**Background**

Air-defence crews need a cheap-looking drone to track and shoot at. We make training equipment and sell through dealers, who hold spares and repair aircraft between range days. We need a fixed-wing, petrol-driven target training drone with wheels, flown by radio or on a programmed course. It stands in for the small piston-engined drones the crews will meet.

**Goals**

- Span 2.6 m.
- Carry 1.4 kg of training equipment for 30 minutes.
- Fly level passes at 25 m/s or more, and stall at 18 m/s or less at take-off mass.
- Leave and return to a mown grass strip without a launcher. Touch down at a sink rate of 1.5 m/s without damage.
- Let a dealer replace a damaged wing or landing gear with hand tools.

**Constraints**

- Volume: 200 aircraft a year. It is a middle-priced product; some will be shot down, so cost matters, but it must fly reliably until then.
- Take-off mass at most 16 kg, so that two people can carry it.
- Taken down for transport, no piece longer than 1.8 m or wider than 0.9 m.
- Propeller at least 70 mm above the ground with the fuselage level.
- Manoeuvres to 6 g, payload aboard.
- The training equipment exists. It has a flat plate with four M4 holes on 72 by 80 mm and hangs under the belly. It plugs into a three-pin M8 A-coded socket (IEC 61076-2-104) that gives 7.4 V, 1 A and one control pulse.
- The engine must stop when the control radio is lost, and from a switch outside the aircraft. Neither may depend on the autopilot.
- Outdoor use: sun, showers, wet grass and spilt petrol.
- We run a general light-engineering works with machining, sheet metal, welding, woodworking, plastics forming and moulding, printing, finishing and electronics assembly. Castings, pressings, tube, composites and standard parts come from outside suppliers.

The designer's answer:

Positions are in mm: x to port, y aft from the propeller's rear face, z up from the thrust line.

**1. What the range asks of the airframe**

I size for 14.5 kg at take-off: an estimated 12.0 kg dry, 1.4 kg of payload and 1.1 kg of petrol.

- At 6 g the wing lifts 14.5 × 9.81 × 6 = 853 N, and the payload pulls 82.4 N, which I round up to 83.
- At 1.5 m/s the wheels must absorb ½ × 14.5 × 1.5² = 16 J. I design for 525 N a wheel, which needs 31 mm of give.

**2. Engine in front, wing on top, tail on a skid**

A pusher would put about 2.2 kg of engine, silencers and propeller behind the wing, with only light equipment to balance it. In front, the engine balances the long tail. A steered nose wheel would need a third leg under the engine and a steering drive. Two wheels and a sprung skid avoid both, but people must line the aircraft up by hand.

The high wing leaves the belly free for the payload. Tank (y = 475) and payload (y = 470) sit close to the balance point near y = 482, so neither shifts the trim much. I estimate balance at 33% of the mean chord and the neutral point at 48%.

**3. A wing that travels in two halves**

At the 16 kg limit, an 18 m/s stall with a lift coefficient of 1.3 needs 0.61 m². I take 0.70 m², with the chord tapering from 330 to 226 mm.

A one-piece wing breaks the 1.8 m transport limit. Two panels therefore slide onto a loose 6061-T6 tube, 26 mm across with a 4 mm wall. At 6 g it carries about 210 N m: 210,000 / 1,329 mm³ = 158 MPa, against a yield of 240. A 2 mm wall would see 250 MPa and yield. The carbon root spar, 30 by 26.2 mm, sees at most 210,000 / 1,109 = 189 MPa, where woven carbon-epoxy commonly takes 500 or more in compression.

Four M6 bolts hold the wing down through aluminium sleeves, so the clamping force doesn't crush wood.

**4. Skins for two hundred aircraft a year**

Hand-laid glass-epoxy would be lighter, but eight large skins an aircraft means 1,600 lay-ups a year. Injection tools for skins over a metre long don't pay at this volume. I vacuum-form ASA, which stands sunlight: 1.5 mm for the fuselage and 0.7 mm for the wing. Petrol attacks bare ASA, so fuselage, wing and tailplane all get polyurethane paint. On wing and tailplane that adds about 1.45 m² × 65 g/m² = 0.1 kg.

At 0.7 mm a skin wrinkles unless it is backed. Rigid polyurethane foam is moulded round each panel's ribs and spars, with a 4 mm liner under the upper skin and webs down to the lower one. Eight plywood formers hold the fuselage in shape.

**5. Taking a landing into a thin shell**

Each leg is a triangle of 42CrMo4 tubes, welded and then hardened to yield at about 900 MPa. The wheel stands 116 mm outboard of the struts' tops, so they share 525 × 116 = 61 N m. The 10 mm front strut takes 59% by stiffness: 36,000 / 74.6 mm³ = 480 MPa. Alone it would see 816 MPa, which is too close to yield. At its shoulder the 6 mm axle sees 525 × 13.2 / 21 = 330 MPa.

The legs bolt to a 12 mm plywood plate across the belly. A 9 mm former on its front edge and two printed angles lead the load into the sides, so the skin's cut edge doesn't carry it.

The skid is 7 mm spring wire with two open coils.

**6. Propulsion and its heat**

A single cylinder shakes the airframe. At 7,500 rpm one 38 g piston on a 15 mm throw pulls 0.038 × 0.015 × 785² = 350 N. In a flat twin the two pistons cancel, leaving a couple of 6 N m across their 18 mm stagger. I buy a 60 cc two-stroke flat twin of 4.5 kW, which gives 4,500 / 785 = 5.7 N m.

The maple propeller, nominally 24 by 10 inch and 600 mm across, advances 0.254 × 125 = 32 m/s at full speed, above the 25 m/s asked. At 25 m/s and an assumed drag coefficient of 0.08, drag takes about 540 W.

At 500 g/kWh, half an hour of full power burns 1.1 kg, or 1.5 litres, so the tank holds 1.5 litres.

The stainless silencers sit above the cylinders with upright stacks. Two cradles tie each can to its flange. The cans' axes lie 66 mm above the thrust line, which leaves 36 − 24 − 7 = 5 mm to the engine's upper lugs; at 62 mm it would be only 33 − 24 − 7 = 2 mm.

**7. Moving the surfaces**

One standard 2 N m servo serves each aileron, the elevator, the rudder and the throttle. A 20 mm arm on a 30 mm horn gives 3 N m at neutral and more towards both ends of travel; the continuous figure is 1 N m. At 32 m/s, with an assumed hinge-moment coefficient of 0.5, an aileron and the joined elevators each need about 0.6 N m, and the smaller rudder less. The throttle gets 1.4 N m against a light return spring.

The rudder's 3 mm rod spans 268 mm between balls. Bare, it buckles at about 105 N, and the servo pushes with 100 N or more, so a carbon sleeve stiffens it.

**8. Keeping sparks from the radio, and stopping them**

Ignition unit and battery stay in the nose. The nearest servo is over 200 mm behind the unit, and a glass-fibre tube insulates the throttle rod. A separate battery feeds servos, avionics and payload.

An outside switch and an optically isolated cut-off lie in series in the ignition supply. The cut-off takes its pulse straight from the receiver and opens when the pulse stops.

Leads run through holes in the formers and a channel in the wing foam, with a plug at each wing root. The carburettor hose between the hot silencers is FKM; the others are NBR. The tank's vent loops about 30 mm above the tank.

**Making**

- Formed ASA: fuselage, wing and tailplane skins, hatches, seam strips.
- Plywood: laser-cut where edges are square and the board thin; routed where edges are bevelled or the board is 9 or 12 mm.
- Nylon powder printing: nose ring, fin, wing tips, servo mounts and other shaped pieces that don't repay tools.
- Sawn wood: cedar control surfaces, spruce and beech strips.
- Legs and silencers: tubes sawn, plates laser-cut, axles turned and silencer ends spun, then welded in jigs.
- Others: wing foam moulded, propeller routed, aluminium sleeves and standoffs turned, joiner and skid bent, power board etched and populated.
- Bought: engine, ignition, servos, wheels, carbon tubes, tank, batteries, avionics, fasteners.

**Assembly and service**

1. Bond nuts into the plywood, bond the frames together, and strap in the tank while the sides are open.
2. Close the fuselage halves over the frames; add tailplane, cone and fin.
3. Fit tail servos, skid, throttle servo and legs.
4. Bolt on the engine; fit ignition, hoses, silencers and electronics; close the rear hatch.
5. Build the panels, join them, and bolt the wing down.
6. Fit the nose hatch and propeller; test both engine stops.

For service, with the nose hatch off, four M6 bolts free the wing; its two plugs pull off and its panels slide apart. A leg comes off with four M4 bolts.

**Check against the brief**

- Span: met, 2.6 m.
- Payload and socket: met on fit, with posts on 72 by 80 mm and the specified M8 socket; a flat plate clears the belly by only about 1 mm. The power board feeds the socket 7.4 V, a fused 1 A and one pulse. Strength at 83 N to be tested.
- 30 minutes: to be tested; on the assumed consumption the tank just lasts at full power, without reserve, and level passes at 25 m/s take far less.
- 25 m/s: to be tested. The propeller's pitch leaves little above 32 m/s.
- Stall: 16 m/s calculated at 14.5 kg; to be flown.
- Mass: 14.5 kg estimated against 16; to be weighed. The dry estimate is 14% over my 10.5 kg budget, mostly wing foam, the price of formed skins.
- Transport: met; fuselage 1.56 m long, tailplane 0.80 m wide, panels about 1.3 m.
- Propeller clearance: met, 86 mm.
- 6 g: joiner and root spar hold by calculation; bonds and wing seat to be proof-loaded.
- 1.5 m/s touchdown: missed. The struts alone bend only about 7 mm at 525 N; the plate and tyres 22 mm deep can't give the other 24, so the load rises above 525 N. The struts yield near 980 N a wheel, where they bend 13 mm and take 2 × ½ × 980 × 0.013 = 13 of the 16 J; tyres and plate need give only about 4 mm for the rest. But plate and former are sized for 525 N, so nothing shows that they survive. Softer legs have to be worked out before release: with tyres and plate they must give 31 mm at 525 N a wheel without yielding, and then pass a drop test. The model still has the stiff welded ones.
- Grass strip without a launcher: to be tested.
- Radio and programmed flight: to be tested.
- Engine stops: met for the outside switch. Loss of radio is to be tested on every aircraft, as the receiver must then drop its pulse. Neither stop runs through the autopilot; the receiver draws its 5 V from it, but losing that also ends the pulse.
- Weather and petrol: coatings to be tested; all outer ASA skins are painted. Hatches and switches have no seals in the model; these have to be chosen, and a spray test must show that the electronics stay dry.
- Dealer repair: met; wing panels and legs are bolted.
- Cost: not costed.

One more weak spot remains. The skid's coils reach an estimated 1,330 MPa in a 100 mm drop, against a yield of 1,450. That drop is only √(2 × 9.81 × 0.1) = 1.4 m/s; at 1.5 m/s the stress nears 1,330 × 1.5 / 1.4 = 1,425 MPa, too close to yield for an estimate. A skid with more spring wire, such as a third coil, has to be worked out before release and then drop-tested.

design.py (build123d, millimetres) builds the pieces and their assembly, and ends with product, the parts list, where each made piece names the folder of its shop programs. Part 1 of 5:

FILE: design.py
"""Fixed-wing target training drone: 2.6 m span, 60 cc flat twin, two wheels and a tail skid."""

import math
from bisect import bisect
from functools import cache

from build123d import *

# Aircraft axes: x along the port wing, y aft from the propeller's rear face, z up from the thrust line.
PORT, STARBOARD = SIDES = (1, -1)
GLUE, SEAM = 0.1, 0.08  # bond line; half of that between two formed halves
PLAY = 0.2  # tab in slot, tube in rib, frame in shell
PLY_3, PLY_4, PLY_6, PLY_9, PLY_12 = 3, 4, 6, 9, 12
PILOT_WOOD, TAPPING_CLEAR = 2.0, 3.5  # for 2.9 tapping screws
INSERT_D, INSERT_L, INSERT_SINK = 4, 6, 0.3  # brass heat-set inserts M3, which take the hatch screws
M3_CLEAR, M4_CLEAR, M5_CLEAR, M6_CLEAR = 3.2, 4.5, 5.5, 6.6

# Fuselage. Rows: y, half width, keel, crown, height of the widest line, fullness above and below it.
HULL = [(160, 84, -86, 72, 0, 2.7, 2.5), (250, 95, -102, 87, 5, 3.1, 3.0), (375, 100, -114, 97, 10, 3.4, 3.2),
        (520, 100, -117, 90, 10, 3.6, 3.2), (700, 88, -101, 76, 10, 4, 3.2), (800, 78, -89, 76, 10, 4, 3.3),
        (900, 68, -76, 71, 10, 4, 3.4), (1100, 48, -53, 59, 12, 4, 3.4), (1300, 31, -32, 48, 14, 4, 3.4),
        (1500, 14, -19, 37, 12, 4, 3.4)]
NOSE_Y, TAIL_END_Y, HALF_WIDTH = HULL[0][0], 1503, HULL[2][1]
HULL_STATIONS = range(NOSE_Y - 50, TAIL_END_Y + 50, 50)
HULL_WALL = 1.5
SEAM_DRAFT = 0.06  # the halves lean 3.4 degrees at the seam
LINING = HULL_WALL + GLUE  # what is bonded inside the shell lies this far in
SEAM_STRIP, STRIP_T, STRIP_NOTCH = 24, 1, 4.5  # joining strips inside keel and crown, and their notch in a former
PRINT_WALL, BOW_T = 1.5, 6.5
DECK_Z = 50  # seam of the nose hatch, top of the wing frame
SADDLE = [(383, 63), (392, 59), (410, 55.5), (450, 53), (500, 54), (560, 58), (620, 62.5), (680, 67)]  # rim under the wing
SADDLE_END = (710, 68.5)
HATCH_EDGE = [(0, 421), (15, 417), (30, 411), (45, 403), (60, 393), (72, 385), (84, 378.5)]  # rear edge, on the wing
HATCH_SCREWS = [(s * x, y) for x, y in ((42, 327), (58, 327), (24, 177)) for s in SIDES]
LID_Y, LID_LENGTH, LID_DEPTH, LID_LAP, LID_SLOPE, LID_HALVES = 852, 244, 15, 22, 2, (71, 63.5, 52)  # hatch of the equipment bay
BAY_MOUTH = [(52.5, -102), (55.5, -45), (40.5, 102)]  # in the frame under that hatch
LID_SCREWS = [(s * 20, LID_Y + e * 111) for e in (-1, 1) for s in SIDES]
VENT = [(320, 27), (432, 34), (432, 40), (320, 40)]  # slot under the wing's leading edge
VENT_FILTER, VENT_FILTER_AT = (20, 122), (376, 33)  # foam behind the slot
LEAD_HOLE, LEAD_HOLE_D, SPARK_LEAD_D = (203, -13), 22, 6  # the spark leads leave here, and their caps pass when the grommet is out
NOSE_RING = [(0, 1), (10, 0.975), (19, 0.92), (24, 0.84), (26, 0.76)]  # ahead of the firewall, share of its section
NOSE_MOUTH, CHIN_SLOT, HEAT_GAP = (116, 106), (22, -65), 15
SWITCH_YS, FILLER_Y, SWITCH_BUSH = (248, 740), 280, 12  # ignition and flight switch, and the filler valve, in the starboard side
SWITCH_PLATE_D, SWITCH_PANEL = 24, LINING + PLY_3  # doubles the wall under each of them
VENT_PIPE, VENT_PIPE_ZS, VENT_PIPE_D, VENT_PIPE_WALL, VENT_LOOP_Z = (-31, 345), (-130, -45), 4, 0.5, 66  # the tank breathes and overflows clear of the belly

# Plywood frames
FIREWALL_BACK = NOSE_Y + PLY_9
GEAR_FORMER_Y, FRONT_FORMER_Y, TANK_FORMER_Y, WING_FORMER_Y, BAY_FORMER_Y, TAIL_FORMER_Y, SKID_FORMER_Y = 219, 366, 574, 710, 980, 1125, 1228
DRAIN_X, DRAIN_D, DRAIN_YS = 16, 4, [y - 6 for y in (FRONT_FORMER_Y, TANK_FORMER_Y, WING_FORMER_Y, BAY_FORMER_Y, TAIL_FORMER_Y)]  # in the belly
TRAY_Z, TRAY_HALF, BAY_FLOOR_Z, BAY_FLOOR_HALVES = -59, 60, -35, (60, 46)  # top faces
TAB, INNER_TAB_X, OUTER_TAB_X = 16, 17, 42
GEAR_FORMER_HALVES, GEAR_FORMER_KNEE_Z = (50, 72), -20  # its opening, at the nose tray and from the knee up
DOUBLER_T, DOUBLER_FOOT, DOUBLER_TOP_Z = 3, (42, 5), -48  # the foot begins so far from the middle, and is so thick
FRAME_OPENING, HAND_HOLE = 52, (87, 448, 512)  # half width of the way in under the wing; the same, and its ends, beside the tank
SHELF_Z, SHELF_WIDTH, SHELF_TAB, SHELF_TAB_X = 11, 32, 10, 84
RACK_Y, RACK_SIZE, RACK_SCREWS = 638, (100, 108), (89, 88)  # the equipment tray that lifts out
PAYLOAD_Y, PAYLOAD_Z, PAYLOAD_PITCH = 470, -101, (72, 80)  # training equipment bolts under the belly at the balance point, 4 x M4
PAYLOAD_FACE_Z, PAYLOAD_POST, POST_HOLE = -118, (4, 7, 10, 8), 9  # its four posts end in one plane: thread, flats, length, stud and depth
PAYLOAD_SOCKET, SOCKET_D = (24, 600), 10  # M8 A-coded socket (IEC 61076-2-104) for its supply and pulse
SOCKET_BORE, SOCKET_CORE, SOCKET_FACE, SOCKET_TAIL, SOCKET_CUP, SOCKET_PINS_R, SOCKET_FLANGE, SOCKET_NUT = 8, 5.4, 8, 7, 3, 1.7, (13, 2), (12, 2, 2.5)

# Wing, in the frame of a panel: x outboard, y aft of the quarter chord, z above the chord
WING_Y, WING_Z, DIHEDRAL = 460, 70, 1.5
ROOT_CHORD, TAPER, THICKNESS, CAMBER, TRAILING_EDGE = 330, 1 / 12, 0.14, 0.02, 0.8
ROOT_X, PANEL_X = 1, 1248
SKIN = 0.7
CUFF_DEPTH, CUFF_XS, LEAD_SWEEP = 14, (8, 1244), math.degrees(math.atan(TAPER / 4))  # laps both skins inside the leading edge
CENTRE_STRIP, CENTRE_STRIP_YS = 28, (414, 706)  # closes the joint between the panels, from under the nose hatch to the trailing edge
TIP = [(0, 0, 0, 1), (14, 2, 2, 0.97), (28, 10, 6, 0.88), (40, 27, 16, 0.68), (48, 50, 32, 0.42), (52, 76, 54, 0.2)]  # out, cut front and rear, thickness
TIP_VENT, TIP_VENT_D = (0, 5.5), 5
RIB_XS = (ROOT_X, 90, 205, 320, 435, 550, 657, 790, 872, 1000, 1122, PANEL_X - PLY_3)  # inboard faces
SPAR_Z, ROOT_SPAR_D, OUTER_SPAR_D, OUTER_SPAR_X, REAR_SPAR_D, REAR_SPAR_Y = 3.5, 30, 26, 530, 10, 90
LINER, CHANNEL_W, CHANNEL_YS = 4, 28, (-47, 19, 52, 100, 133, 166)  # the wing's foam over its channels; their width and front sides
CHANNEL_R, CHANNEL_DRAFT, CHANNEL_MARGIN, CROSS_VENT = 3, 1, 16, 6
SERVO_BAY, SERVO_POCKET_YS, SERVO_POCKET_Z = 7, (16.8, 83.2), 14
SPAR_LAND, SPAR_LAND_BAYS = 24, (5, 9, 10)  # the mould closes on the spar from below, and in these shallow bays from above too
DUCT_D, DUCT_Y, DUCT_Z = 12, CHANNEL_YS[2] + CHANNEL_W / 2, 7  # the leads pass the ribs here, in the third channel
JOINER_D, JOINER_WALL, JOINER_ARM, JOINER_R, JOINER_LEAD_IN, JOINER_STOP_X = 26, 4, 290, 300, 1.5, 298.5
PIN_SHANK, PIN_COLLAR, PIN_NOSE = (7.6, 30), (10, 1), (6.6, 12)  # incidence pin in the rear spars: across and long
WING_BOLT_X, WING_BOLT_YS = 65, (413, 600)
BLOCK_SIZE, BLOCK_XS, BLOCK_TOP_Z = (26, 14), (2, 95), 83  # level, and mortised through two ribs
SLEEVE_D, SLEEVE_L, SLEEVE_BORE, SLEEVE_SINK, COLLAR_D, COLLAR_T = 14, 40, 11.5, 8, 20, 3
LOCK_M5, LOCK_M6 = (9, 5.4, 2.2), (10.8, 6.5, 1.8)  # wedge-lock washers: outside, bore, thickness
PENNY_M5, PENNY_M6 = (20, 5.3, 1.2), (25, 6.4, 1.5)  # penny washers, likewise
SLEEVE_Z = DECK_Z + PENNY_M6[2]
PLUG_SIZE, PITOT_SIZE = (9, 24), (14, 26)  # plug and airspeed sensor lie in the leads' channel, each against a rib
PLUG_X, PITOT_X = ROOT_X + PLY_6 + PLUG_SIZE[0] / 2, RIB_XS[7] - PITOT_SIZE[0] / 2

# Control surfaces, each in its own frame: x along the hinge, y aft
AILERON_X0, AILERON_CHORD, AILERON_HALF, AILERON_Z, AILERON_THROW = RIB_XS[6] + PLY_3, 56, 8, 3.25, 20
AILERON_SWEEP, AILERON_DROOP = math.degrees(math.atan(0.75 * TAPER)), 3.5
AILERON_SPAN = (PANEL_X - AILERON_X0) / math.cos(math.radians(AILERON_SWEEP))
AILERON_HINGES, AILERON_HORN = (-255, -70, 85, 255), -104
FALSE_SPAR, FALSE_SPAR_HALVES = 10, (9.1, 8.2)
HINGE_GAP, END_GAP, HINGE_D, HINGE_L = 2, 2, 4, 17
HORN_R, HORN_T, HORN_SLOT, HORN_KEY_D, ARM_R = 30, 3, (13, 39), 3, 20
TAIL_THROW, TAIL_HALF = 25, 6.4
ELEVATOR_Y, TAILPLANE_Z, TAILPLANE_X, TAILPLANE_CENTRE = 1429, -6, 400, 40
TAILPLANE_LEAD, TAILPLANE_NOSE, TAILPLANE_TIP, TAILPLANE_CORNER = (-131, -94), 32, 12, 50
TAILPLANE_HALF = PLY_12 / 2 + GLUE + SKIN
ELEVATOR_CHORD, ELEVATOR_ROOT, ELEVATOR_CORNER, ELEVATOR_HINGES, ELEVATOR_HORN = 50, 22, 40, (90, 220, 350), 37.5
YOKE_D, YOKE_X, YOKE_AFT, YOKE_R, YOKE_LEG, YOKE_NOTCH = 4.5, 60, 1, 9, 28, (65, 10)  # wire between the elevators
NOSE_STRIP_L, NOSE_STRIP_TURNS = 300, (10, 30, 55)  # backs the seam of the tailplane's leading edge
CONE_Y = ELEVATOR_Y - HINGE_GAP
RUDDER_Y, RUDDER_ZS, RUDDER_CHORD, RUDDER_CORNER, RUDDER_HINGES, RUDDER_HORN = 1462, (42, 242), 64, 14, (68, 125, 182), 50
FIN_BACK, FIN_WALL, POST, POST_ZS = RUDDER_Y - HINGE_GAP, 1, 10, (-12, 192)
# Fin rows: height at the hinge, y and z of the leading edge, half thickness
FIN = [(33, 1078, 56, 14), (41, 1096, 68, 9), (50, 1122, 81, 7), (65, 1168, 95, 6.5), (90, 1255, 119, 6.5),
       (125, 1305, 146, 6.5), (165, 1352, 176, 6.5), (200, 1400, 208, 6.5), (226, 1434, 229, 6), (237, 1452, 238, 5)]
DORSAL_STEP = [(1137, 80), (1137, 110), (1275, 125), (1275, 100)]

# Standard servo: 40.4 x 20 case, ear holes on 49.5 x 10, 25-tooth spline; the ears' underside is z = 0
SERVO_L, SERVO_W, SERVO_EARS, SERVO_EAR_T, SERVO_UP, SERVO_DOWN, SERVO_AXIS = 40.4, 20, 54.5, 2.5, 10, 26.7, 10.1
SERVO_MID, SERVO_PITCH, SERVO_PILOT, ARM_TOP, ARM_T = SERVO_AXIS - SERVO_L / 2, (49.5, 10), 1.7, 17, 4
SERVO_HOLES = [(SERVO_MID + a * SERVO_PITCH[0] / 2, b * SERVO_PITCH[1] / 2) for a in SIDES for b in SIDES]
SERVO_WINDOW = (58, 23)
AILERON_SERVO, ELEVATOR_SERVO, RUDDER_SERVO, THROTTLE_SERVO = (833, 60, 1), (22, 1283, 28), (-30, 1195, 30), (76, 490, SHELF_Z)
COVER_YS, RAIL_SIZE, RAIL_Z, RAIL_SCREW_YS = (17, 83), (12, 10), -6, (28, 72)  # servo cover under the wing
BALL_D, BALL_FOOT, BALL_TOP, LINK_L, LINK_THREAD, ROD_D = 7, 5, 2.6, 20, 11, 3
ROD_END_BALL, ROD_END_EYE, ROD_END_SHANK = (7.94, 6), (12, 4.5), (6.5, 7, 3)  # steel rod end M3: across and wide; neck, flats and their length
ROD_END_L, ROD_END_THREAD = 21, 10
ROD_SLEEVE, ROD_SLEEVE_L = (5, 3.1), 200  # carbon tube on the long rudder rod
THROTTLE_ROD_L, THROTTLE_TUBE, THROTTLE_LAP = 110, (6, 3.1), 25  # two steel ends, bonded into a glass-fibre tube

# Engine: 60 cc two-stroke flat twin; hub with a 10 pilot and 4 x M5 on 29, mount 4 x M5 on 70 x 70
BORE, THROW, CON_ROD, CRANK_ANGLE = 36, 15, 52, 60
ENGINE_Y, STAGGER, CASE_R, CYLINDER_BASE, HEAD_X = 80, 9, 31, 32, 100
MOUNT_Y, MOUNT_T, MOUNT_PITCH, STANDOFF_D = 117, 6, 70, 14
MAIN_BEARING_YS, REAR_BEARING_Y, SEAL_Y, MAIN_BEARING, REAR_BEARING = (20, 47), 104, 15, (15, 32, 9), (12, 28, 8)  # 6002 and 6001
HUB_D, HUB_T, HUB_PILOT, HUB_CIRCLE = 42, 13, 10, 29
PLUG_ROOT, PLUG_AFT, PLUG_DOWN, CAP_START, CAP_L = 86, 35, 15, 22, 40
CARB_Y, CARB_Z, LEVER_R, LEVER_X, THROTTLE_THROW = 92, 63, 14, 18, 37.5
RETURN_WIRE, RETURN_R, RETURN_XS, RETURN_TURNS = 0.6, 3.5, (-14, -22), 11  # the carburettor's return spring
CARB_INLET, FILTER_AT, FILTER_D, SENSOR_HOLE, SENSOR_HOLE_D = (-17, 20, -10), (-17, 46), 10, (12, -44), 10  # through the firewall
EXHAUST_X, EXHAUST_Z, EXHAUST_PITCH, FLANGE_T, INLET_D, INLET_L = 54, 24, 54, 5, 16, 20
PORT_EAR_T, GASKET_T = 6, 0.8  # the 1 mm gasket is squeezed by a fifth
CAN_Z = 66  # the welded can stands 5 clear of the engine's upper lugs and their standoffs
CAN_D, CAN_L, CAN_WALL, DOME_L, DOME_R = 48, 72, 1, 16, 10
STACK_D, STACK_OFFSET, STACK_ZS, PIPE_WALL, RIM_D, RIM_WALL, RIM_L = 18, 22, (80, 170), 1, 21, 1.4, 4
STACK_COLLAR_ZS = (CAN_Z + 21, CAN_Z + 29)  # of the rim's tube; it blends the stack into the can
CRADLE_T, CRADLE_PITCH, CRADLE_FOOT, CRADLE_WRAP, CRADLE_TOE = 3, 33, 16, 60, 2  # two stand between flange and can
# Propeller, 24 x 10 inch. Rows: radius, leading edge, trailing edge, thickness, blade angle
PROP_T, PROP_ANGLE, WASHER_D, WASHER_T = 24, 30, 40, 5
BLADE = [(0, 22, -22, 30, 0), (22, 20, -20, 27, 0), (48, 15.5, -14, 20, 15), (80, 17, -14, 13.5, 24), (120, 21, -14, 10, 19),
         (165, 24, -14, 8, 14), (210, 23, -12, 6.5, 11), (250, 20, -9, 5, 9), (280, 14, -6, 4, 8), (300, 5, -4, 2.6, 8)]
BLADE_STATIONS = (-24, -12, 0, 12, 24, 38, 55, 75, 100, 130, 160, 190, 220, 245, 265, 280, 292, BLADE[-1][0])

# Landing gear
GROUND_ANGLE, AXLE_Y, AXLE_Z, TRACK, WHEEL_D, WHEEL_W, WHEEL_HUB = 12, 263, -336, 416, 100, 36, 26
GEAR_Y, GEAR_Z, GEAR_TILT, GEAR_SIZE, GEAR_TONGUE = 290, -98, 7, (200, 148), (60, 10)
LEG_PLATE_T, LEG_PLATE_XS, LEG_PLATE_Y, LEG_PLATE_L = 4, (54, 102), -7, 132
LEG_BOLT_X, LEG_BOLT_YS = 60.5, (-52, -32, 18, 38)
STRUT_X, STRUT_YS, FRONT_STRUT_D, REAR_STRUT_D, BRACE_D, STRUT_WALL = 92, (-62, 48), 10, 9, 6, 1.5
FOOT_X, FORK_UP, BRACE_Z = 170, 20, -173
GUSSET_T, GUSSET_TOE, GUSSET_LS = 2, 1.5, {"fork": 45, "front": 12, "rear": 12}  # blends in the fork and over both ends of the brace
BOSS_D, BOSS_X, AXLE_D, AXLE_STUB, AXLE_WASHER = 12, 161, 6, 14, (12, 6.4, 1.6)
SPLIT_PIN_HOLE, SPLIT_PIN_D, SPLIT_PIN_LS, SPLIT_PIN_EYE, SPLIT_PIN_OPEN = 1.6, 1.35, (14.5, 12), (2.7, 3.2), 60  # ISO 1234, 1.6 x 12
SKID_Y, SKID_TILT, SKID_D, SKID_R, SKID_FOOT_R, SKID_DOWN, SKID_UP = 1178, 6, 7, 14, 20, 48, 70
SKID_HOOK, SKID_SHANK, SKID_TOE = (19, -20), 49, 20
SKID_X, SKID_LEAN = -9, 3  # the shank lies so far aside, and the spring leans so, that the foot stands on the centre line
SKID_KINK, SKID_NECK, SKID_TURNS, SKID_COIL_R, SKID_PITCH = 12, 28, 2, 22, 7.5  # the open coils take the landing
SHOE_SIZE, SHOE_T, SHOE_SCREWS, SKID_BLOCK_T, SKID_TENON, SKID_TENON_UP = (46, 84), 10, (34, 66), 12, 8, 16

# Equipment: width, length and height, and where the middle stands
PAD_T, STRAP_W, STRAP_T, HOSE_D, HOSE_BORE, BARB_D, FUEL_BORE = 3, 20, 1.2, 6, 3.2, 4.4, 2.8
TANK, TANK_R, TANK_Y, TANK_STRAP_YS, STOPPER_Z = (98, 188, 90), 12, 475, (425, 505), 8
FLIGHT_PACK, FLIGHT_PACK_Y, IGNITION_PACK, IGNITION_PACK_AT = (38, 72, 38), 802, (38, 72, 20), (30, 282)
XT30, XT30_DEPTH, XT30_PITCH, PACK_SOCKET = (5.2, 10.2, 14), 8, 5, (-9, -11.5)  # the socket lies so far from the middle and the top
IGNITION, IGNITION_X, IGNITION_Y, IGNITION_STRAP_Y, CUT_OFF, CUT_OFF_X, CUT_OFF_Y = (40, 58, 24), 22, 209, 205, (20, 44, 9), -25, 282
AUTOPILOT, AUTOPILOT_Y, RADIO, RADIO_X, RADIO_Y, GNSS_D, GNSS_Y = (54, 39, 17), 612, (26, 48, 13), 38, 812, 50, 912
BOARD, BOARD_T, BOARD_HOLES, BOARD_Y, SPACER = (76, 52), 1.6, (68, 44), 664, 8
BOARD_PLUGS = {"battery": (-22, -17), "autopilot": (12, -20), "payload": (32, -6), "throttle": (24, 18), "port aileron": (12, 18),
               "elevator": (0, 18), "rudder": (-12, 18), "starboard aileron": (-24, 18)}


def sin(angle):
    return math.sin(math.radians(angle))


def cos(angle):
    return math.cos(math.radians(angle))


def aim(point, z_dir, x_dir=None):
    """A place with its z along z_dir, and its x as near to x_dir as it can be."""
    z_dir = Vector(z_dir).normalized()
    if x_dir is not None:
        x_dir = Vector(x_dir) - z_dir * z_dir.dot(Vector(x_dir))
    return Location(Plane(origin=point, x_dir=x_dir, z_dir=z_dir))


def spot(place, x=0, y=0, z=0):
    return (place * Pos(x, y, z)).position


def heading(place, x=0, y=0, z=0):
    return (spot(place, x, y, z) - place.position).normalized()


def slab(x0, x1, y0, y1, z0, z1):
    return Solid.make_box(x1 - x0, y1 - y0, z1 - z0, Plane((x0, y0, z0)))


def bar(start, end, d):
    way = Vector(end) - Vector(start)
    return Solid.make_cylinder(d / 2, way.length, Plane(start, z_dir=way))


def drilled(mouth, way, d, depth):
    """What a drill takes out, down to its point."""
    point = 0.3 * d
    cone = Solid.make_cone(d / 2, 0, point, Plane(Vector(mouth) + Vector(way) * (depth - point), z_dir=way))
    return bar(Vector(mouth) - Vector(way), Vector(mouth) + Vector(way) * (depth - point), d).fuse(cone)


def blend(rows, s):
    """The row at s, on curves that pass through the given rows and never overshoot them."""
    rates = [[(v - u) / (b[0] - a[0]) for u, v in zip(a, b)] for a, b in zip(rows, rows[1:])]
    slopes = [rates[0], *([2 * p * q / (p + q) if p * q > 0 else 0 for p, q in zip(a, b)] for a, b in zip(rates, rates[1:])), rates[-1]]
    if not rows[0][0] <= s < rows[-1][0]:
        end = 0 if s < rows[0][0] else -1
        return [a + p * (s - rows[end][0]) for a, p in zip(rows[end], slopes[end])]
    k = bisect([r[0] for r in rows], s) - 1
    h = rows[k + 1][0] - rows[k][0]
    t = (s - rows[k][0]) / h
    return [(1 + 2 * t) * (1 - t) ** 2 * a + t * (1 - t) ** 2 * h * p + t * t * (3 - 2 * t) * b + t * t * (t - 1) * h * q
            for a, b, p, q in zip(rows[k], rows[k + 1], slopes[k], slopes[k + 1])]


def curve(points):
    return Edge.make_spline(points, parameters=[float(k) for k in range(len(points))])


def chord(x):
    return ROOT_CHORD - TAPER * x


def hinge_y(x):
    return 0.75 * chord(x) - AILERON_CHORD


UP, DOWN = (Align.CENTER, Align.CENTER, Align.MIN), (Align.CENTER, Align.CENTER, Align.MAX)

# Frames, in aircraft axes
AIR = Pos(0, 0, WHEEL_D / 2 + AXLE_Y * sin(GROUND_ANGLE) - AXLE_Z * cos(GROUND_ANGLE)) * Rot(-GROUND_ANGLE, 0, 0)
PANEL = {s: Pos(0, WING_Y, WING_Z) * Rot(0, -s * DIHEDRAL, 0) for s in SIDES}
CUFF = {s: aim((0, -ROOT_CHORD / 4, 0), (s * sin(LEAD_SWEEP), -cos(LEAD_SWEEP), 0), (1, 0, 0)) for s in SIDES}  # in its panel, z ahead
AILERON_MID = (AILERON_X0 + PANEL_X) / 2
AILERON_IN_PANEL = {s: Pos(s * AILERON_MID, hinge_y(AILERON_MID), AILERON_Z) * Rot(0, 0, -s * AILERON_SWEEP)
                    * Rot(-AILERON_DROOP, 0, 0) * Rot(0, 90 - s * 90, 0) for s in SIDES}
AILERON = {s: PANEL[s] * AILERON_IN_PANEL[s] for s in SIDES}
TAILPLANE = Pos(0, ELEVATOR_Y, TAILPLANE_Z)
ELEVATOR = {s: TAILPLANE * Rot(0, 90 - s * 90, 0) for s in SIDES}
RUDDER = Pos(0, RUDDER_Y, 0) * Rot(0, -90, 0)
LID = Pos(0, LID_Y, blend(HULL, LID_Y)[3] - LID_DEPTH) * Rot(-LID_SLOPE, 0, 0)
GEAR = Pos(0, GEAR_Y, GEAR_Z) * Rot(-GEAR_TILT, 0, 0)
SKID = Pos(0, SKID_Y, blend(HULL, SKID_Y)[2]) * Rot(SKID_TILT, 0, 0)
PROP = aim((0, 0, 0), (0, -1, 0), (cos(PROP_ANGLE), 0, sin(PROP_ANGLE)))
CYLINDER = {s: Pos(0, ENGINE_Y - s * STAGGER, 0) for s in SIDES}
SILENCER = {s: Pos(s * EXHAUST_X, ENGINE_Y, 0) * Rot(0, 0, 90 - s * 90) for s in SIDES}
PLUG_WAY = Vector(cos(PLUG_AFT) * cos(PLUG_DOWN), sin(PLUG_AFT) * cos(PLUG_DOWN), -sin(PLUG_DOWN))
SPARK_PLUG = {s: CYLINDER[s] * aim((s * PLUG_ROOT, 0, 0), (s * PLUG_WAY.X, PLUG_WAY.Y, PLUG_WAY.Z), (0, 1, 0)) for s in SIDES}
WING_SERVO = {s: aim((s * AILERON_SERVO[0], *AILERON_SERVO[1:]), (s, 0, 0), (0, 1, 0)) for s in SIDES}
TAIL_SERVO = {PORT: aim(ELEVATOR_SERVO, (1, 0, 0), (0, 1, 0)), STARBOARD: aim(RUDDER_SERVO, (-1, 0, 0), (0, 1, 0))}
ENGINE_BOLTS = [(a * MOUNT_PITCH / 2, b * MOUNT_PITCH / 2) for a in SIDES for b in SIDES]
HUB_HOLES = [(HUB_CIRCLE / 2 * cos(turn), HUB_CIRCLE / 2 * sin(turn)) for turn in range(45, 360, 90)]
WING_BOLTS = [(s * WING_BOLT_X, y) for s in SIDES for y in WING_BOLT_YS]
LEG_BOLTS = [(s * LEG_BOLT_X, y) for s in SIDES for y in LEG_BOLT_YS]
PAYLOAD_BOLTS = [(a * PAYLOAD_PITCH[0] / 2, PAYLOAD_Y + b * PAYLOAD_PITCH[1] / 2) for a in SIDES for b in SIDES]
SKID_BOLTS = [(a * SHOE_SCREWS[0] / 2, b * SHOE_SCREWS[1] / 2) for a in SIDES for b in SIDES]
RAIL_XS = (RIB_XS[7] + PLY_3 + RAIL_SIZE[0] / 2, RIB_XS[8] - RAIL_SIZE[0] / 2)


# ---------------------------------------------------------------- Fuselage

def hull_point(y, turn):
    _, half, keel, crown, mid, above, below = blend(HULL, y)
    c, s = abs(cos(turn)), sin(turn)
    n, high = (above, crown - mid) if s > 0 else (below, mid - keel)
    r = (c ** n + abs(s) ** n) ** (-1 / n)
    return Vector(half * r * c, y, mid + (high - SEAM_DRAFT * half * r * c) * r * s)


def hull_section(y, inset=0, past=None):
    """The outline at y, inset from the skin: whole, or its port half running on past the seam."""
    points = []
    for k in range(-8, 9):
        turn = k * 90 / 8
        along = (hull_point(y, min(turn + 0.5, 90)) - hull_point(y, max(turn - 0.5, -90))).normalized()
        point = hull_point(y, turn) + Vector(-along.Z, 0, along.X) * inset
        points.append(point - along * ((point.X + (past or 0)) / along.X) if abs(k) == 8 else point)
    if past is not None:
        return Wire([curve(points), Edge.make_line(points[-1], points[0])])
    return Wire([curve(points), curve([Vector(-p.X, p.Y, p.Z) for p in reversed(points)])])


@cache
def hull(inset=0, past=None):
    return Solid.make_loft([hull_section(y, inset, past) for y in HULL_STATIONS])


def hull_between(inset, y0, y1, z0=-150, z1=150, x0=-150, x1=150):
    return (hull(inset) & slab(x0, x1, y0, y1, z0, z1)).solids()[0]


def on_skin(start, way, x_dir, inset=0):
    """The place where a line from outside meets the fuselage, its z square to the skin."""
    point, normal = min(hull(inset).find_intersection_points(Axis(start, way)), key=lambda hit: (hit[0] - Vector(start)).length)
    return aim(point, normal, x_dir)


def on_top(x, y, inset=0):
    return on_skin((x, y, 200), (0, 0, -1), (1, 0, 0), inset)


def on_belly(x, y):
    return on_skin((x, y, -200), (0, 0, 1), (1, 0, 0))


def on_side(side, y, z):
    return on_skin((side * 200, y, z), (-side, 0, 0), (0, 0, 1))


def side_wall(y):
    """On the starboard side, at its widest line."""
    return on_side(STARBOARD, y, blend(HULL, y)[4])


def keel(y):
    return blend(HULL, y)[2]


def tailplane_nose(turn, inset=0):
    """How far behind the leading edge and how high the tailplane's section lies, a turn round its nose."""
    normal = Vector(cos(turn) / TAILPLANE_NOSE, sin(turn) / TAILPLANE_HALF).normalized()
    return TAILPLANE_NOSE * (1 - cos(turn)) + inset * normal.X, TAILPLANE_HALF * sin(turn) - inset * normal.Y


def hull_openings(side):
    """What is routed out of a fuselage half, seen from its side as y and z."""
    tooth, (end_y, end_z) = SADDLE[0], SADDLE_END
    with BuildSketch() as saddle:
        with BuildLine():
            Spline(*SADDLE, (end_y - 8, end_z))
            RadiusArc((end_y - 8, end_z), (end_y, end_z + 8), -8)
            Polyline((end_y, end_z + 8), (end_y, 130), (NOSE_Y - 40, 130), (NOSE_Y - 40, DECK_Z), (tooth[0] - 4, DECK_Z))
            RadiusArc((tooth[0] - 4, DECK_Z), (tooth[0], DECK_Z + 4), -4)
            Line((tooth[0], DECK_Z + 4), tooth)
        make_face()
    with BuildSketch() as bay:
        with Locations(Pos(LID_Y, LID.position.Z) * Rot(0, 0, -LID_SLOPE) * Pos(0, LID_DEPTH / 3 + 25)):
            RectangleRounded(LID_LENGTH - 2 * LID_LAP, 50, 8)
    with BuildSketch() as gear:
        with Locations(Pos(GEAR_Y, GEAR_Z) * Rot(0, 0, -GEAR_TILT) * Pos(0, PLY_12 / 2)):
            RectangleRounded(GEAR_SIZE[1] + 11, PLY_12 + 2 * GLUE, 5.5)
    with BuildSketch() as tail:
        nose = [tailplane_nose(turn, -GLUE - 0.3 * cos(turn) ** 0.5) for turn in range(-90, 91, 15)]
        points = [(ELEVATOR_Y + TAILPLANE_LEAD[0] + back, TAILPLANE_Z + high) for back, high in nose]
        with BuildLine():
            add(curve(points))
            Polyline(points[-1], (CONE_Y + 20, points[-1][1]), (CONE_Y + 20, points[0][1]), points[0])
        make_face()
    with BuildSketch() as windows:
        Polygon(*VENT, align=None)
        fillet(windows.vertices(), 1.5)
        with Locations(LEAD_HOLE):
            Circle(LEAD_HOLE_D / 2)
        middle = spot(TAIL_SERVO[side], SERVO_MID)
        with Locations((middle.Y, middle.Z)):
            RectangleRounded(*SERVO_WINDOW, 2)
        if side == STARBOARD:
            middles = [spot(side_wall(y), z=-HULL_WALL / 2) for y in (*SWITCH_YS, FILLER_Y)]
            with Locations(*[(middle.Y, middle.Z) for middle in middles]):
                Circle(SWITCH_BUSH / 2 + PLAY)
    return {"saddle": saddle.sketch, "bay": bay.sketch, "gear": gear.sketch, "tail": tail.sketch, "windows": windows.sketch}


def hull_holes(side):
    """The drilled holes of a half, drawn for port: a place outside the skin with z pointing away, and a diameter."""
    def below(x, y):
        return Pos(x, y, keel(y)) * Rot(180, 0, 0)

    return [*((on_top(x, y) * Pos(0, 0, 1), TAPPING_CLEAR) for x, y in LID_SCREWS if x > 0),
            *((SKID * Pos(x, y, 0) * Rot(180, 0, 0), M4_CLEAR) for x, y in SKID_BOLTS if x > 0),
            *((below(x, y), POST_HOLE) for x, y in PAYLOAD_BOLTS if x > 0),
            *((below(DRAIN_X, y), DRAIN_D) for y in DRAIN_YS),
            (on_belly(*PAYLOAD_SOCKET) * Pos(0, 0, 1), SOCKET_D + PLAY) if side == PORT else (below(-VENT_PIPE[0], VENT_PIPE[1]), VENT_PIPE_D + GLUE)]


def hull_shell(side):
    with BuildPart() as shell:
        add(hull(0, 0) & slab(SEAM, 150, NOSE_Y + GLUE, CONE_Y, -150, 150))
        add(hull(HULL_WALL, 8), mode=Mode.SUBTRACT)
        with BuildSketch(Plane.YZ.offset(-1)):
            add(list(hull_openings(side).values()))
        extrude(amount=120, mode=Mode.SUBTRACT)
        add([bar(spot(place), spot(place, z=-10), d) for place, d in hull_holes(side)], mode=Mode.SUBTRACT)
        if side == STARBOARD:
            mirror(about=Plane.YZ, mode=Mode.REPLACE)
    return shell.part


def make_port_shell():
    return hull_shell(PORT)


def make_starboard_shell():
    return hull_shell(STARBOARD)


STRIP_YS = {"keel": (FIREWALL_BACK + 1, CONE_Y - 10), "crown": (BAY_FORMER_Y + PLY_4 + 1, CONE_Y - 10)}


def seam_strip(seam):
    """Laps both halves inside their seam, and holds their edges in line."""
    heights = (-150, 0) if seam == "keel" else (0, 150)
    with BuildPart() as lap:
        add(hull_between(LINING, *STRIP_YS[seam], *heights, -SEAM_STRIP / 2, SEAM_STRIP / 2))
        add(hull(LINING + STRIP_T), mode=Mode.SUBTRACT)
    return lap.part


def make_keel_strip():
    return seam_strip("keel")


def make_crown_strip():
    return seam_strip("crown")


def keel_strip_room():
    return slab(-SEAM_STRIP / 2 - PLAY, SEAM_STRIP / 2 + PLAY, *STRIP_YS["keel"], -150, 0).cut(hull(LINING + STRIP_T + GLUE))


def hatch_outline():
    with BuildSketch() as outline:
        with BuildLine():
            Spline(*HATCH_EDGE)
            Polyline(HATCH_EDGE[-1], (120, HATCH_EDGE[-1][1]), (120, NOSE_Y - 20), (0, NOSE_Y - 20))
            mirror(about=Plane.YZ)
        make_face()
    return outline.sketch


def make_nose_hatch():
    with BuildPart() as hatch:
        add(hull_between(0, NOSE_Y + PLAY, 450, DECK_Z + PLAY))
        add(hull(HULL_WALL), mode=Mode.SUBTRACT)
        extrude(hatch_outline(), 150, dir=(0, 0, 1), mode=Mode.INTERSECT)
        with Locations(*[on_top(x, y) for x, y in HATCH_SCREWS]):
            Cylinder(TAPPING_CLEAR / 2, 8, mode=Mode.SUBTRACT)
    return hatch.part


def make_hatch_frame():
    """Two bows and two rails, which carry the nose hatch and stiffen its opening."""
    bow = HATCH_SCREWS[0][1]
    with BuildPart() as frame:
        add(hull_between(LINING, FIREWALL_BACK, FRONT_FORMER_Y, DECK_Z - 6))
        room = hull_between(LINING + BOW_T, NOSE_Y, FRONT_FORMER_Y + 5, DECK_Z - 10)
        places = [on_top(x, y) for x, y in HATCH_SCREWS]
        add(room.cut(*[bar(spot(p), spot(p, z=-12), 2 * INSERT_D + 1) for p in places]), mode=Mode.SUBTRACT)
        for y0, y1 in ((FIREWALL_BACK + 16, bow - 8), (bow + 8, FRONT_FORMER_Y + 5)):
            add([slab(-150, 150, y0, y1, DECK_Z + 7, 150), hull_between(LINING + 3.5, y0, y1, DECK_Z - 10)], mode=Mode.SUBTRACT)
        with Locations(*places):
            Cylinder(INSERT_D / 2, 14, align=DOWN, mode=Mode.SUBTRACT)
    return frame.part


def lid_outline():
    with BuildSketch() as outline:
        side = list(zip(LID_HALVES, (-LID_LENGTH / 2, 0, LID_LENGTH / 2)))
        Polygon(*side, *[(-x, y) for x, y in reversed(side)], align=None)
        fillet(outline.vertices().filter_by(lambda v: abs(v.Y) > 1), 10)
    return outline.sketch


def make_rear_hatch():
    """Laps over the opening of the equipment bay; its rim is z = 0."""
    with BuildPart() as lid:
        extrude(lid_outline(), 30, dir=(0, 0, 1))
        add(LID.inverse() * hull(-LINING), mode=Mode.INTERSECT)
        add(LID.inverse() * hull(-GLUE), mode=Mode.SUBTRACT)
        with Locations(*[LID.inverse() * on_top(x, y) for x, y in LID_SCREWS]):
            Cylinder(TAPPING_CLEAR / 2, 8, mode=Mode.SUBTRACT)
    return lid.part


def make_bay_frame():
    """Doubles the rim of the equipment bay and takes the hatch screws."""
    places = [LID.inverse() * on_top(x, y) for x, y in LID_SCREWS]
    with BuildPart() as frame:
        with Locations((0, 0, -6)):
            Box(200, LID_LENGTH, 40, align=UP)
        add(LID.inverse() * hull(LINING), mode=Mode.INTERSECT)
        room = LID.inverse() * hull(LINING + BOW_T)
        add(room.cut(*[bar(spot(p), spot(p, z=-11), 2 * INSERT_D + 1) for p in places]), mode=Mode.SUBTRACT)
        end = BAY_MOUTH[-1][1]
        add([slab(-100, 100, -end, end, LID_DEPTH / 3 - 1, 50), (LID.inverse() * hull(LINING + 2.5)) & slab(-100, 100, -end, end, -10, 50)], mode=Mode.SUBTRACT)
        with BuildSketch():
            Polygon(*BAY_MOUTH, *[(-x, y) for x, y in reversed(BAY_MOUTH)], align=None)
        extrude(amount=20, both=True, mode=Mode.SUBTRACT)
        with Locations(*places):
            Cylinder(INSERT_D / 2, 13, align=DOWN, mode=Mode.SUBTRACT)
    return frame.part


def flat_section(y, inset):
    """The fuselage's section at y, laid flat as x and z."""
    return Plane.XZ.offset(-y).to_local_coords(Face(hull_section(y, inset)))


def make_nose_ring():
    """Its back face is z = 0."""
    rim = flat_section(NOSE_Y, 0).outer_wire()

    def bowl(rows):
        return Solid.make_loft([rim.transform_geometry(Matrix([[f, 0, 0, 0], [0, f, 0, 0], [0, 0, 1, z], [0, 0, 0, 1]])) for z, f in rows])

    with BuildPart() as ring:
        add(bowl(NOSE_RING))
        add(bowl([(PRINT_WALL + z * 0.88, f - 0.028) for z, f in NOSE_RING]), mode=Mode.SUBTRACT)
        extrude(flat_section(NOSE_Y, 9), PRINT_WALL + 1, dir=(0, 0, 1), mode=Mode.SUBTRACT)
        with BuildSketch(Plane.XY.offset(5)):
            with Locations((0, 2)):
                RectangleRounded(*NOSE_MOUTH, 22)
            with Locations(*[(s * CHIN_SLOT[0], CHIN_SLOT[1]) for s in SIDES]):
                SlotOverall(16, 7, rotation=90)
        extrude(amount=30, mode=Mode.SUBTRACT)
        with Locations(*[(s * EXHAUST_X, CAN_Z, NOSE_Y - ENGINE_Y - CAN_L / 2 - DOME_L - HEAT_GAP) for s in SIDES]):
            Cylinder(CAN_D / 2 + HEAT_GAP - 4, 30, align=UP, mode=Mode.SUBTRACT)  # keeps clear of the hot silencers
    return ring.part


def make_tail_cone():
    post_y = FIN_BACK - FIN_WALL - GLUE - POST / 2
    with BuildPart() as cone:
        add(hull_between(0, CONE_Y + GLUE, TAIL_END_Y))
        extrude(Face(hull_section(CONE_Y + 1, LINING + GLUE)), 9, dir=(0, -1, 0))  # spigot
        room = hull_between(PRINT_WALL, CONE_Y + 3, TAIL_END_Y - PRINT_WALL)
        socket = slab(-POST / 2 - 2, POST / 2 + 2, post_y - POST / 2 - 2, post_y + POST / 2 + 2, -40, 60)
        add(room.cut(socket), mode=Mode.SUBTRACT)
        extrude(Face(hull_section(CONE_Y + 4, LINING + PRINT_WALL)), 14, dir=(0, -1, 0), mode=Mode.SUBTRACT)
        with Locations((0, post_y, POST_ZS[0])):
            Box(POST + 2 * GLUE, POST + 2 * GLUE, 80, align=UP, mode=Mode.SUBTRACT)
        with Locations((0, CONE_Y + GLUE - 10, TAILPLANE_Z)):
            Box(60, 20, 2 * TAILPLANE_HALF + 1, mode=Mode.SUBTRACT)
        with Locations((0, ELEVATOR_Y + YOKE_AFT - 2, TAILPLANE_Z)):
            Box(60, YOKE_D + 6, YOKE_D + 2, mode=Mode.SUBTRACT)
    return cone.part


def behind_vent(side):
    """The place on the inside of the wall, its z pointing inward."""
    point, normal = max(hull(HULL_WALL).find_intersection_points(Axis((200, *VENT_FILTER_AT), (-1, 0, 0))), key=lambda hit: hit[0].X)
    return aim((side * point.X, point.Y, point.Z), (-side * normal.X, -normal.Y, -normal.Z), (0, 0, 1))


def tail_servo_mount(side):
    """Bonded behind the window in the tail; its face takes the servo's ears."""
    place = TAIL_SERVO[side]
    with BuildPart() as mount:
        with Locations((SERVO_MID, side * -1.5, -9)):
            Box(SERVO_WINDOW[0] + 8, SERVO_WINDOW[1] + 9, 30, align=UP)
        add(place.inverse() * hull(LINING), mode=Mode.INTERSECT)
        with BuildSketch():
            with Locations((SERVO_MID, 0)):
                RectangleRounded(*SERVO_WINDOW, 2)
        extrude(amount=30, mode=Mode.SUBTRACT)
        with BuildSketch():
            with Locations((SERVO_MID, 0)):
                Rectangle(SERVO_L + 0.6, SERVO_W + 0.6)
            with Locations((SERVO_AXIS + 2, 0)):
                Rectangle(4, 4)  # lets the lead through
            with Locations(*SERVO_HOLES):
                Circle(SERVO_PILOT / 2)
        extrude(amount=-10, mode=Mode.SUBTRACT)
    return mount.part


def make_elevator_servo_mount():
    return tail_servo_mount(PORT)


def make_rudder_servo_mount():
    return tail_servo_mount(STARBOARD)


# ---------------------------------------------------------------- Plywood frames

def former_outline(y, thick):
    """The smaller of its two faces, notched for the joining strips."""
    _, _, low, high, *_ = blend(HULL, y + thick)
    notches = [Pos(0, z) * Face.make_rect(SEAM_STRIP + 2 * PLAY, 2 * STRIP_NOTCH) for seam, z in (("keel", low), ("crown", high)) if y > STRIP_YS[seam][0]]
    return min((flat_section(face, LINING) for face in (y, y + thick)), key=lambda outline: outline.area).cut(*notches)


def tab_slots(x, top, thick):
    """Two slots in a former, for the tabs of a plate."""
    return [Pos(s * x, top - thick / 2) * Face.make_rect(TAB + PLAY, thick + PLAY) for s in SIDES]


def tabs(x, y, thick):
    """Two tabs through the former at y."""
    return [Pos(s * x, y + thick / 2) * Face.make_rect(TAB, thick) for s in SIDES]


def opening(half, z0, z1, r):
    face = Face.make_rect(2 * half, z1 - z0)
    return Pos(0, (z0 + z1) / 2) * face.fillet_2d(r, face.vertices())


def gear_top(y):
    return GEAR_Z + (PLY_12 - (y - GEAR_Y) * sin(GEAR_TILT)) / cos(GEAR_TILT)


def gear_notch(y):
    return Pos(0, gear_top(y) - 20) * Face.make_rect(GEAR_TONGUE[0] + PLAY, 40)


def throttle_rod_at(y):
    """Where the throttle's rod passes, as x and z."""
    rod = LINKAGES["throttle"]
    point = rod.balls[0].position + rod.way * ((y - rod.balls[0].position.Y) / rod.way.Y)
    return round(point.X), round(point.Z)


def shelf_slot():
    return Pos(SHELF_TAB_X, SHELF_Z - PLY_6 / 2) * Face.make_rect(SHELF_TAB + PLAY, PLY_6 + PLAY)


def make_firewall():
    """Its edge is bevelled to the flare of the nose."""
    with BuildPart() as firewall:
        add(Solid.make_loft([Pos(0, 0, z) * flat_section(FIREWALL_BACK - z, LINING).outer_wire() for z in (0, PLY_9)], ruled=True))
        with BuildSketch():
            with Locations(*ENGINE_BOLTS):
                Circle(BOND_M5[4] / 2 + GLUE)
            with Locations(Pos(*throttle_rod_at(FIREWALL_BACK)) * Pos(0, 1)):
                SlotOverall(11, 8, rotation=90)
            with Locations(FILTER_AT):
                Circle(FILTER_D / 2 + GLUE)
            with Locations(SENSOR_HOLE):
                Circle(SENSOR_HOLE_D / 2)
            with Locations((0, TRAY_Z - PLY_3 / 2)), GridLocations(2 * INNER_TAB_X, 0, 2, 1):
                SlotCenterToCenter(TAB - 0.5, PLY_3 + PLAY)
        extrude(amount=PLY_9, mode=Mode.SUBTRACT)
    return firewall.part


def make_gear_former():
    """Stands on the gear plate's front edge, where the landing's load enters, and leads that up both sides. Its edge is bevelled to skin and plate."""
    (narrow, wide), top = GEAR_FORMER_HALVES, DECK_Z - 6
    side = [(narrow, TRAY_Z - PLY_3), (narrow, TRAY_Z + PLY_3), (wide, GEAR_FORMER_KNEE_Z), (wide, top), (HALF_WIDTH, top), (HALF_WIDTH, 150)]
    flat = former(GEAR_FORMER_Y, PLY_9).inverse()
    with BuildPart() as frame:
        add(flat * hull_between(LINING, GEAR_FORMER_Y, GEAR_FORMER_Y + PLY_9))
        split(bisect_by=Plane(flat * GEAR).offset(PLY_12 + GLUE))
        with BuildSketch() as way:
            Polygon(*side, *[(-x, z) for x, z in reversed(side)], align=None)
            fillet(way.vertices().filter_by(lambda v: v.Y < 0), 2)
        extrude(amount=PLY_9, mode=Mode.SUBTRACT)
    return frame.part


def gear_doubler(side):
    """An angle, bonded into the corner between gear plate and skin, so that the skin's cut edge doesn't carry the landing. Its end walls are bonded to two formers."""
    (foot_x, foot), floor = DOUBLER_FOOT, Plane(GEAR).offset(PLY_12)
    front, back = GEAR_FORMER_Y + PLY_9, FRONT_FORMER_Y
    with BuildPart() as doubler:
        add(hull_between(LINING, front, back, z1=DOUBLER_TOP_Z, x0=foot_x))
        split(bisect_by=floor)
        add(hull_between(LINING + DOUBLER_T, front + foot, back - foot).split(floor.offset(foot)), mode=Mode.SUBTRACT)
        with Locations((0, front, TRAY_Z - PLY_3 - 1)):
            Box(2 * TRAY_HALF + 4, 2 * (back - front), 30, align=UP, mode=Mode.SUBTRACT)  # clears the nose tray
        with Locations(floor), Locations(*[(LEG_BOLT_X, y) for y in LEG_BOLT_YS]):
            Box(2 * BOND_M4[2], BOND_M4[2] + 1, BOND_M4[3] + 0.5, align=UP, mode=Mode.SUBTRACT)  # bridges the captive nuts
        if side == STARBOARD:
            mirror(about=Plane.YZ, mode=Mode.REPLACE)
    return doubler.part


def make_port_gear_doubler():
    return gear_doubler(PORT)


def make_starboard_gear_doubler():
    return gear_doubler(STARBOARD)

def make_front_former():
    with BuildPart() as former:
        with BuildSketch():
            add(former_outline(FRONT_FORMER_Y, PLY_4))
            add([opening(74, -50, 35, 14), opening(46, 60, 80, 9), gear_notch(FRONT_FORMER_Y)], mode=Mode.SUBTRACT)
            add(tab_slots(OUTER_TAB_X, TRAY_Z, PLY_3) + tab_slots(INNER_TAB_X, TRAY_Z, PLY_3), mode=Mode.SUBTRACT)
            add([*tab_slots(INNER_TAB_X, DECK_Z, PLY_6), shelf_slot()], mode=Mode.SUBTRACT)
            with Locations(throttle_rod_at(FRONT_FORMER_Y + PLY_4)):
                Circle(THROTTLE_TUBE[0], mode=Mode.SUBTRACT)
            with Locations(*[(s * HALF_WIDTH, VENT[0][1] + 6) for s in SIDES]):
                Rectangle(12, 22, mode=Mode.SUBTRACT)  # clears the vent filters
            with Locations((0, -79)), GridLocations(32, 0, 3, 1):
                Circle(8, mode=Mode.SUBTRACT)
        extrude(amount=PLY_4)
    return former.part


def make_tank_former():
    with BuildPart() as former:
        with BuildSketch():
            add(former_outline(TANK_FORMER_Y, PLY_4))
            split(bisect_by=Plane.XZ.offset(PLY_6 - DECK_Z))
            add([opening(72, -50, 80, 14), opening(40, -101, -78, 10), shelf_slot()], mode=Mode.SUBTRACT)
            add(tab_slots(INNER_TAB_X, TRAY_Z, PLY_3) + tab_slots(OUTER_TAB_X, TRAY_Z - PLY_3, PLY_6), mode=Mode.SUBTRACT)
        extrude(amount=PLY_4)
    return former.part


def make_wing_former():
    with BuildPart() as former:
        with BuildSketch():
            add(former_outline(WING_FORMER_Y, PLY_4))
            add([opening(66, -26, 34, 14), opening(24, -86, -48, 10)], mode=Mode.SUBTRACT)
            add(tab_slots(OUTER_TAB_X, TRAY_Z - PLY_3, PLY_6) + tab_slots(OUTER_TAB_X, DECK_Z, PLY_6), mode=Mode.SUBTRACT)
            add(tab_slots(OUTER_TAB_X, BAY_FLOOR_Z, PLY_3), mode=Mode.SUBTRACT)
        extrude(amount=PLY_4)
    return former.part


def make_bay_former():
    with BuildPart() as former:
        with BuildSketch():
            add(former_outline(BAY_FORMER_Y, PLY_4))
            add([opening(44, -26, 48, 16), *tab_slots(INNER_TAB_X, BAY_FLOOR_Z, PLY_3)], mode=Mode.SUBTRACT)
        extrude(amount=PLY_4)
    return former.part


def tenon_z(y):
    """The middle of the skid block's tenon in the former at y."""
    return round(keel(y) + SKID_TENON_UP)


def boom_former(y, half, top):
    """The skid block is mortised into both of these."""
    with BuildPart() as former:
        with BuildSketch():
            add(former_outline(y, PLY_4))
            add(opening(half, tenon_z(y) + 12, top, 14), mode=Mode.SUBTRACT)
            with Locations((0, tenon_z(y))):
                Rectangle(SKID_TENON + PLAY, SKID_TENON + PLAY, mode=Mode.SUBTRACT)
        extrude(amount=PLY_4)
    return former.part


def make_tail_former():
    return boom_former(TAIL_FORMER_Y, 31, 43)


def make_skid_former():
    return boom_former(SKID_FORMER_Y, 22, 38)


def plate(half, y0, y1):
    return Pos(0, (y0 + y1) / 2) * Face.make_rect(2 * half, y1 - y0)


def strap_slots(x, y, width):
    return [Pos(x + s * (width + STRAP_T) / 2, y) * Face.make_rect(3, STRAP_W + 2) for s in SIDES]


def make_nose_tray():
    with BuildPart() as tray:
        with BuildSketch():
            add(plate(TRAY_HALF, FIREWALL_BACK, FRONT_FORMER_Y))
            add(tabs(INNER_TAB_X, NOSE_Y, PLY_9) + tabs(OUTER_TAB_X, FRONT_FORMER_Y, PLY_4))
            add(strap_slots(IGNITION_X, IGNITION_STRAP_Y, IGNITION[0]) + strap_slots(*IGNITION_PACK_AT, IGNITION_PACK[0]), mode=Mode.SUBTRACT)
            with Locations(*[(s * TRAY_HALF, GEAR_FORMER_Y + PLY_9 / 2) for s in SIDES]):
                Rectangle(2 * (TRAY_HALF - GEAR_FORMER_HALVES[0] + 2), PLY_9 + PLAY, mode=Mode.SUBTRACT)  # the gear former's legs pass here
            with Locations((-41, 192), (-41, 246), (41, 342)):
                Circle(11, mode=Mode.SUBTRACT)
            with Locations(VENT_PIPE):
                Circle(VENT_PIPE_D / 2 + GLUE, mode=Mode.SUBTRACT)
        extrude(amount=PLY_3)
    return tray.part


def make_tank_tray():
    with BuildPart() as tray:
        with BuildSketch():
            add(plate(TRAY_HALF, FRONT_FORMER_Y + PLY_4, TANK_FORMER_Y))
            add(tabs(INNER_TAB_X, FRONT_FORMER_Y, PLY_4) + tabs(INNER_TAB_X, TANK_FORMER_Y, PLY_4))
            for y in TANK_STRAP_YS:
                add(strap_slots(0, y, TANK[0]), mode=Mode.SUBTRACT)
            with Locations((0, TANK_Y - 10)), GridLocations(0, 76, 1, 3):
                SlotOverall(64, 26, mode=Mode.SUBTRACT)
        extrude(amount=PLY_3)
    return tray.part


def make_wing_frame():
    """Its edges are bevelled to both sides of the fuselage, and bonded to them; the wing bolts go into it."""
    front, back = FRONT_FORMER_Y + PLY_4, WING_FORMER_Y
    with BuildPart() as frame:
        with Locations((0, 0, PLY_6 - DECK_Z)):
            add(hull_between(LINING, front, back, DECK_Z - PLY_6, DECK_Z))
        with BuildSketch():
            add(tabs(INNER_TAB_X, FRONT_FORMER_Y, PLY_4) + tabs(OUTER_TAB_X, WING_FORMER_Y, PLY_4))
        extrude(amount=PLY_6)
        with BuildSketch():
            add([opening(FRAME_OPENING, front + 16, back - 12, 4), opening(*HAND_HOLE, 8)])
            with Locations(*WING_BOLTS):
                Circle(BOND_M6[4] / 2 + GLUE)
            with Locations(*[(s * x, y) for s in SIDES for x, y in ((73, 554), (69, 652))]):
                SlotOverall(34, 18, rotation=90)
            with Locations(*[(s * x, y) for s in SIDES for x, y in ((INNER_TAB_X, front), (OUTER_TAB_X, back))]), GridLocations(TAB + 4, 0, 2, 1):
                Circle(2)  # the cutter clears the tabs' corners
        extrude(amount=PLY_6, mode=Mode.SUBTRACT)
    return frame.part


def make_tray_frame():
    with BuildPart() as frame:
        with BuildSketch():
            add(plate(TRAY_HALF - 5, TANK_FORMER_Y + PLY_4, WING_FORMER_Y))
            add(tabs(OUTER_TAB_X, TANK_FORMER_Y, PLY_4) + tabs(OUTER_TAB_X, WING_FORMER_Y, PLY_4))
            add(opening(38, TANK_FORMER_Y + 16, WING_FORMER_Y - 12, 4), mode=Mode.SUBTRACT)
            with Locations((0, RACK_Y)), GridLocations(*RACK_SCREWS, 2, 2):
                Circle(PILOT_WOOD / 2, mode=Mode.SUBTRACT)
        extrude(amount=PLY_6)
    return frame.part


def make_equipment_tray():
    with BuildPart() as tray:
        with BuildSketch():
            RectangleRounded(*RACK_SIZE, 5)
            with GridLocations(*RACK_SCREWS, 2, 2):
                Circle(TAPPING_CLEAR / 2, mode=Mode.SUBTRACT)
            with Locations((0, BOARD_Y - RACK_Y)):
                SlotOverall(50, 28, mode=Mode.SUBTRACT)
                with GridLocations(*BOARD_HOLES, 2, 2):
                    Circle(M3_CLEAR / 2 + GLUE, mode=Mode.SUBTRACT)
        extrude(amount=PLY_3)
    return tray.part


def make_bay_floor():
    (wide, narrow), front = BAY_FLOOR_HALVES, WING_FORMER_Y + PLY_4
    with BuildPart() as floor:
        with BuildSketch():
            Polygon((-wide, front), (wide, front), (narrow, BAY_FORMER_Y), (-narrow, BAY_FORMER_Y), align=None)
            add(tabs(OUTER_TAB_X, WING_FORMER_Y, PLY_4) + tabs(INNER_TAB_X, BAY_FORMER_Y, PLY_4))
            add(strap_slots(0, FLIGHT_PACK_Y, FLIGHT_PACK[0]), mode=Mode.SUBTRACT)
            with Locations((0, front + 25), (0, LID_Y), (0, BAY_FORMER_Y - 22)):
                SlotOverall(56, 26, mode=Mode.SUBTRACT)
        extrude(amount=PLY_3)
    return floor.part
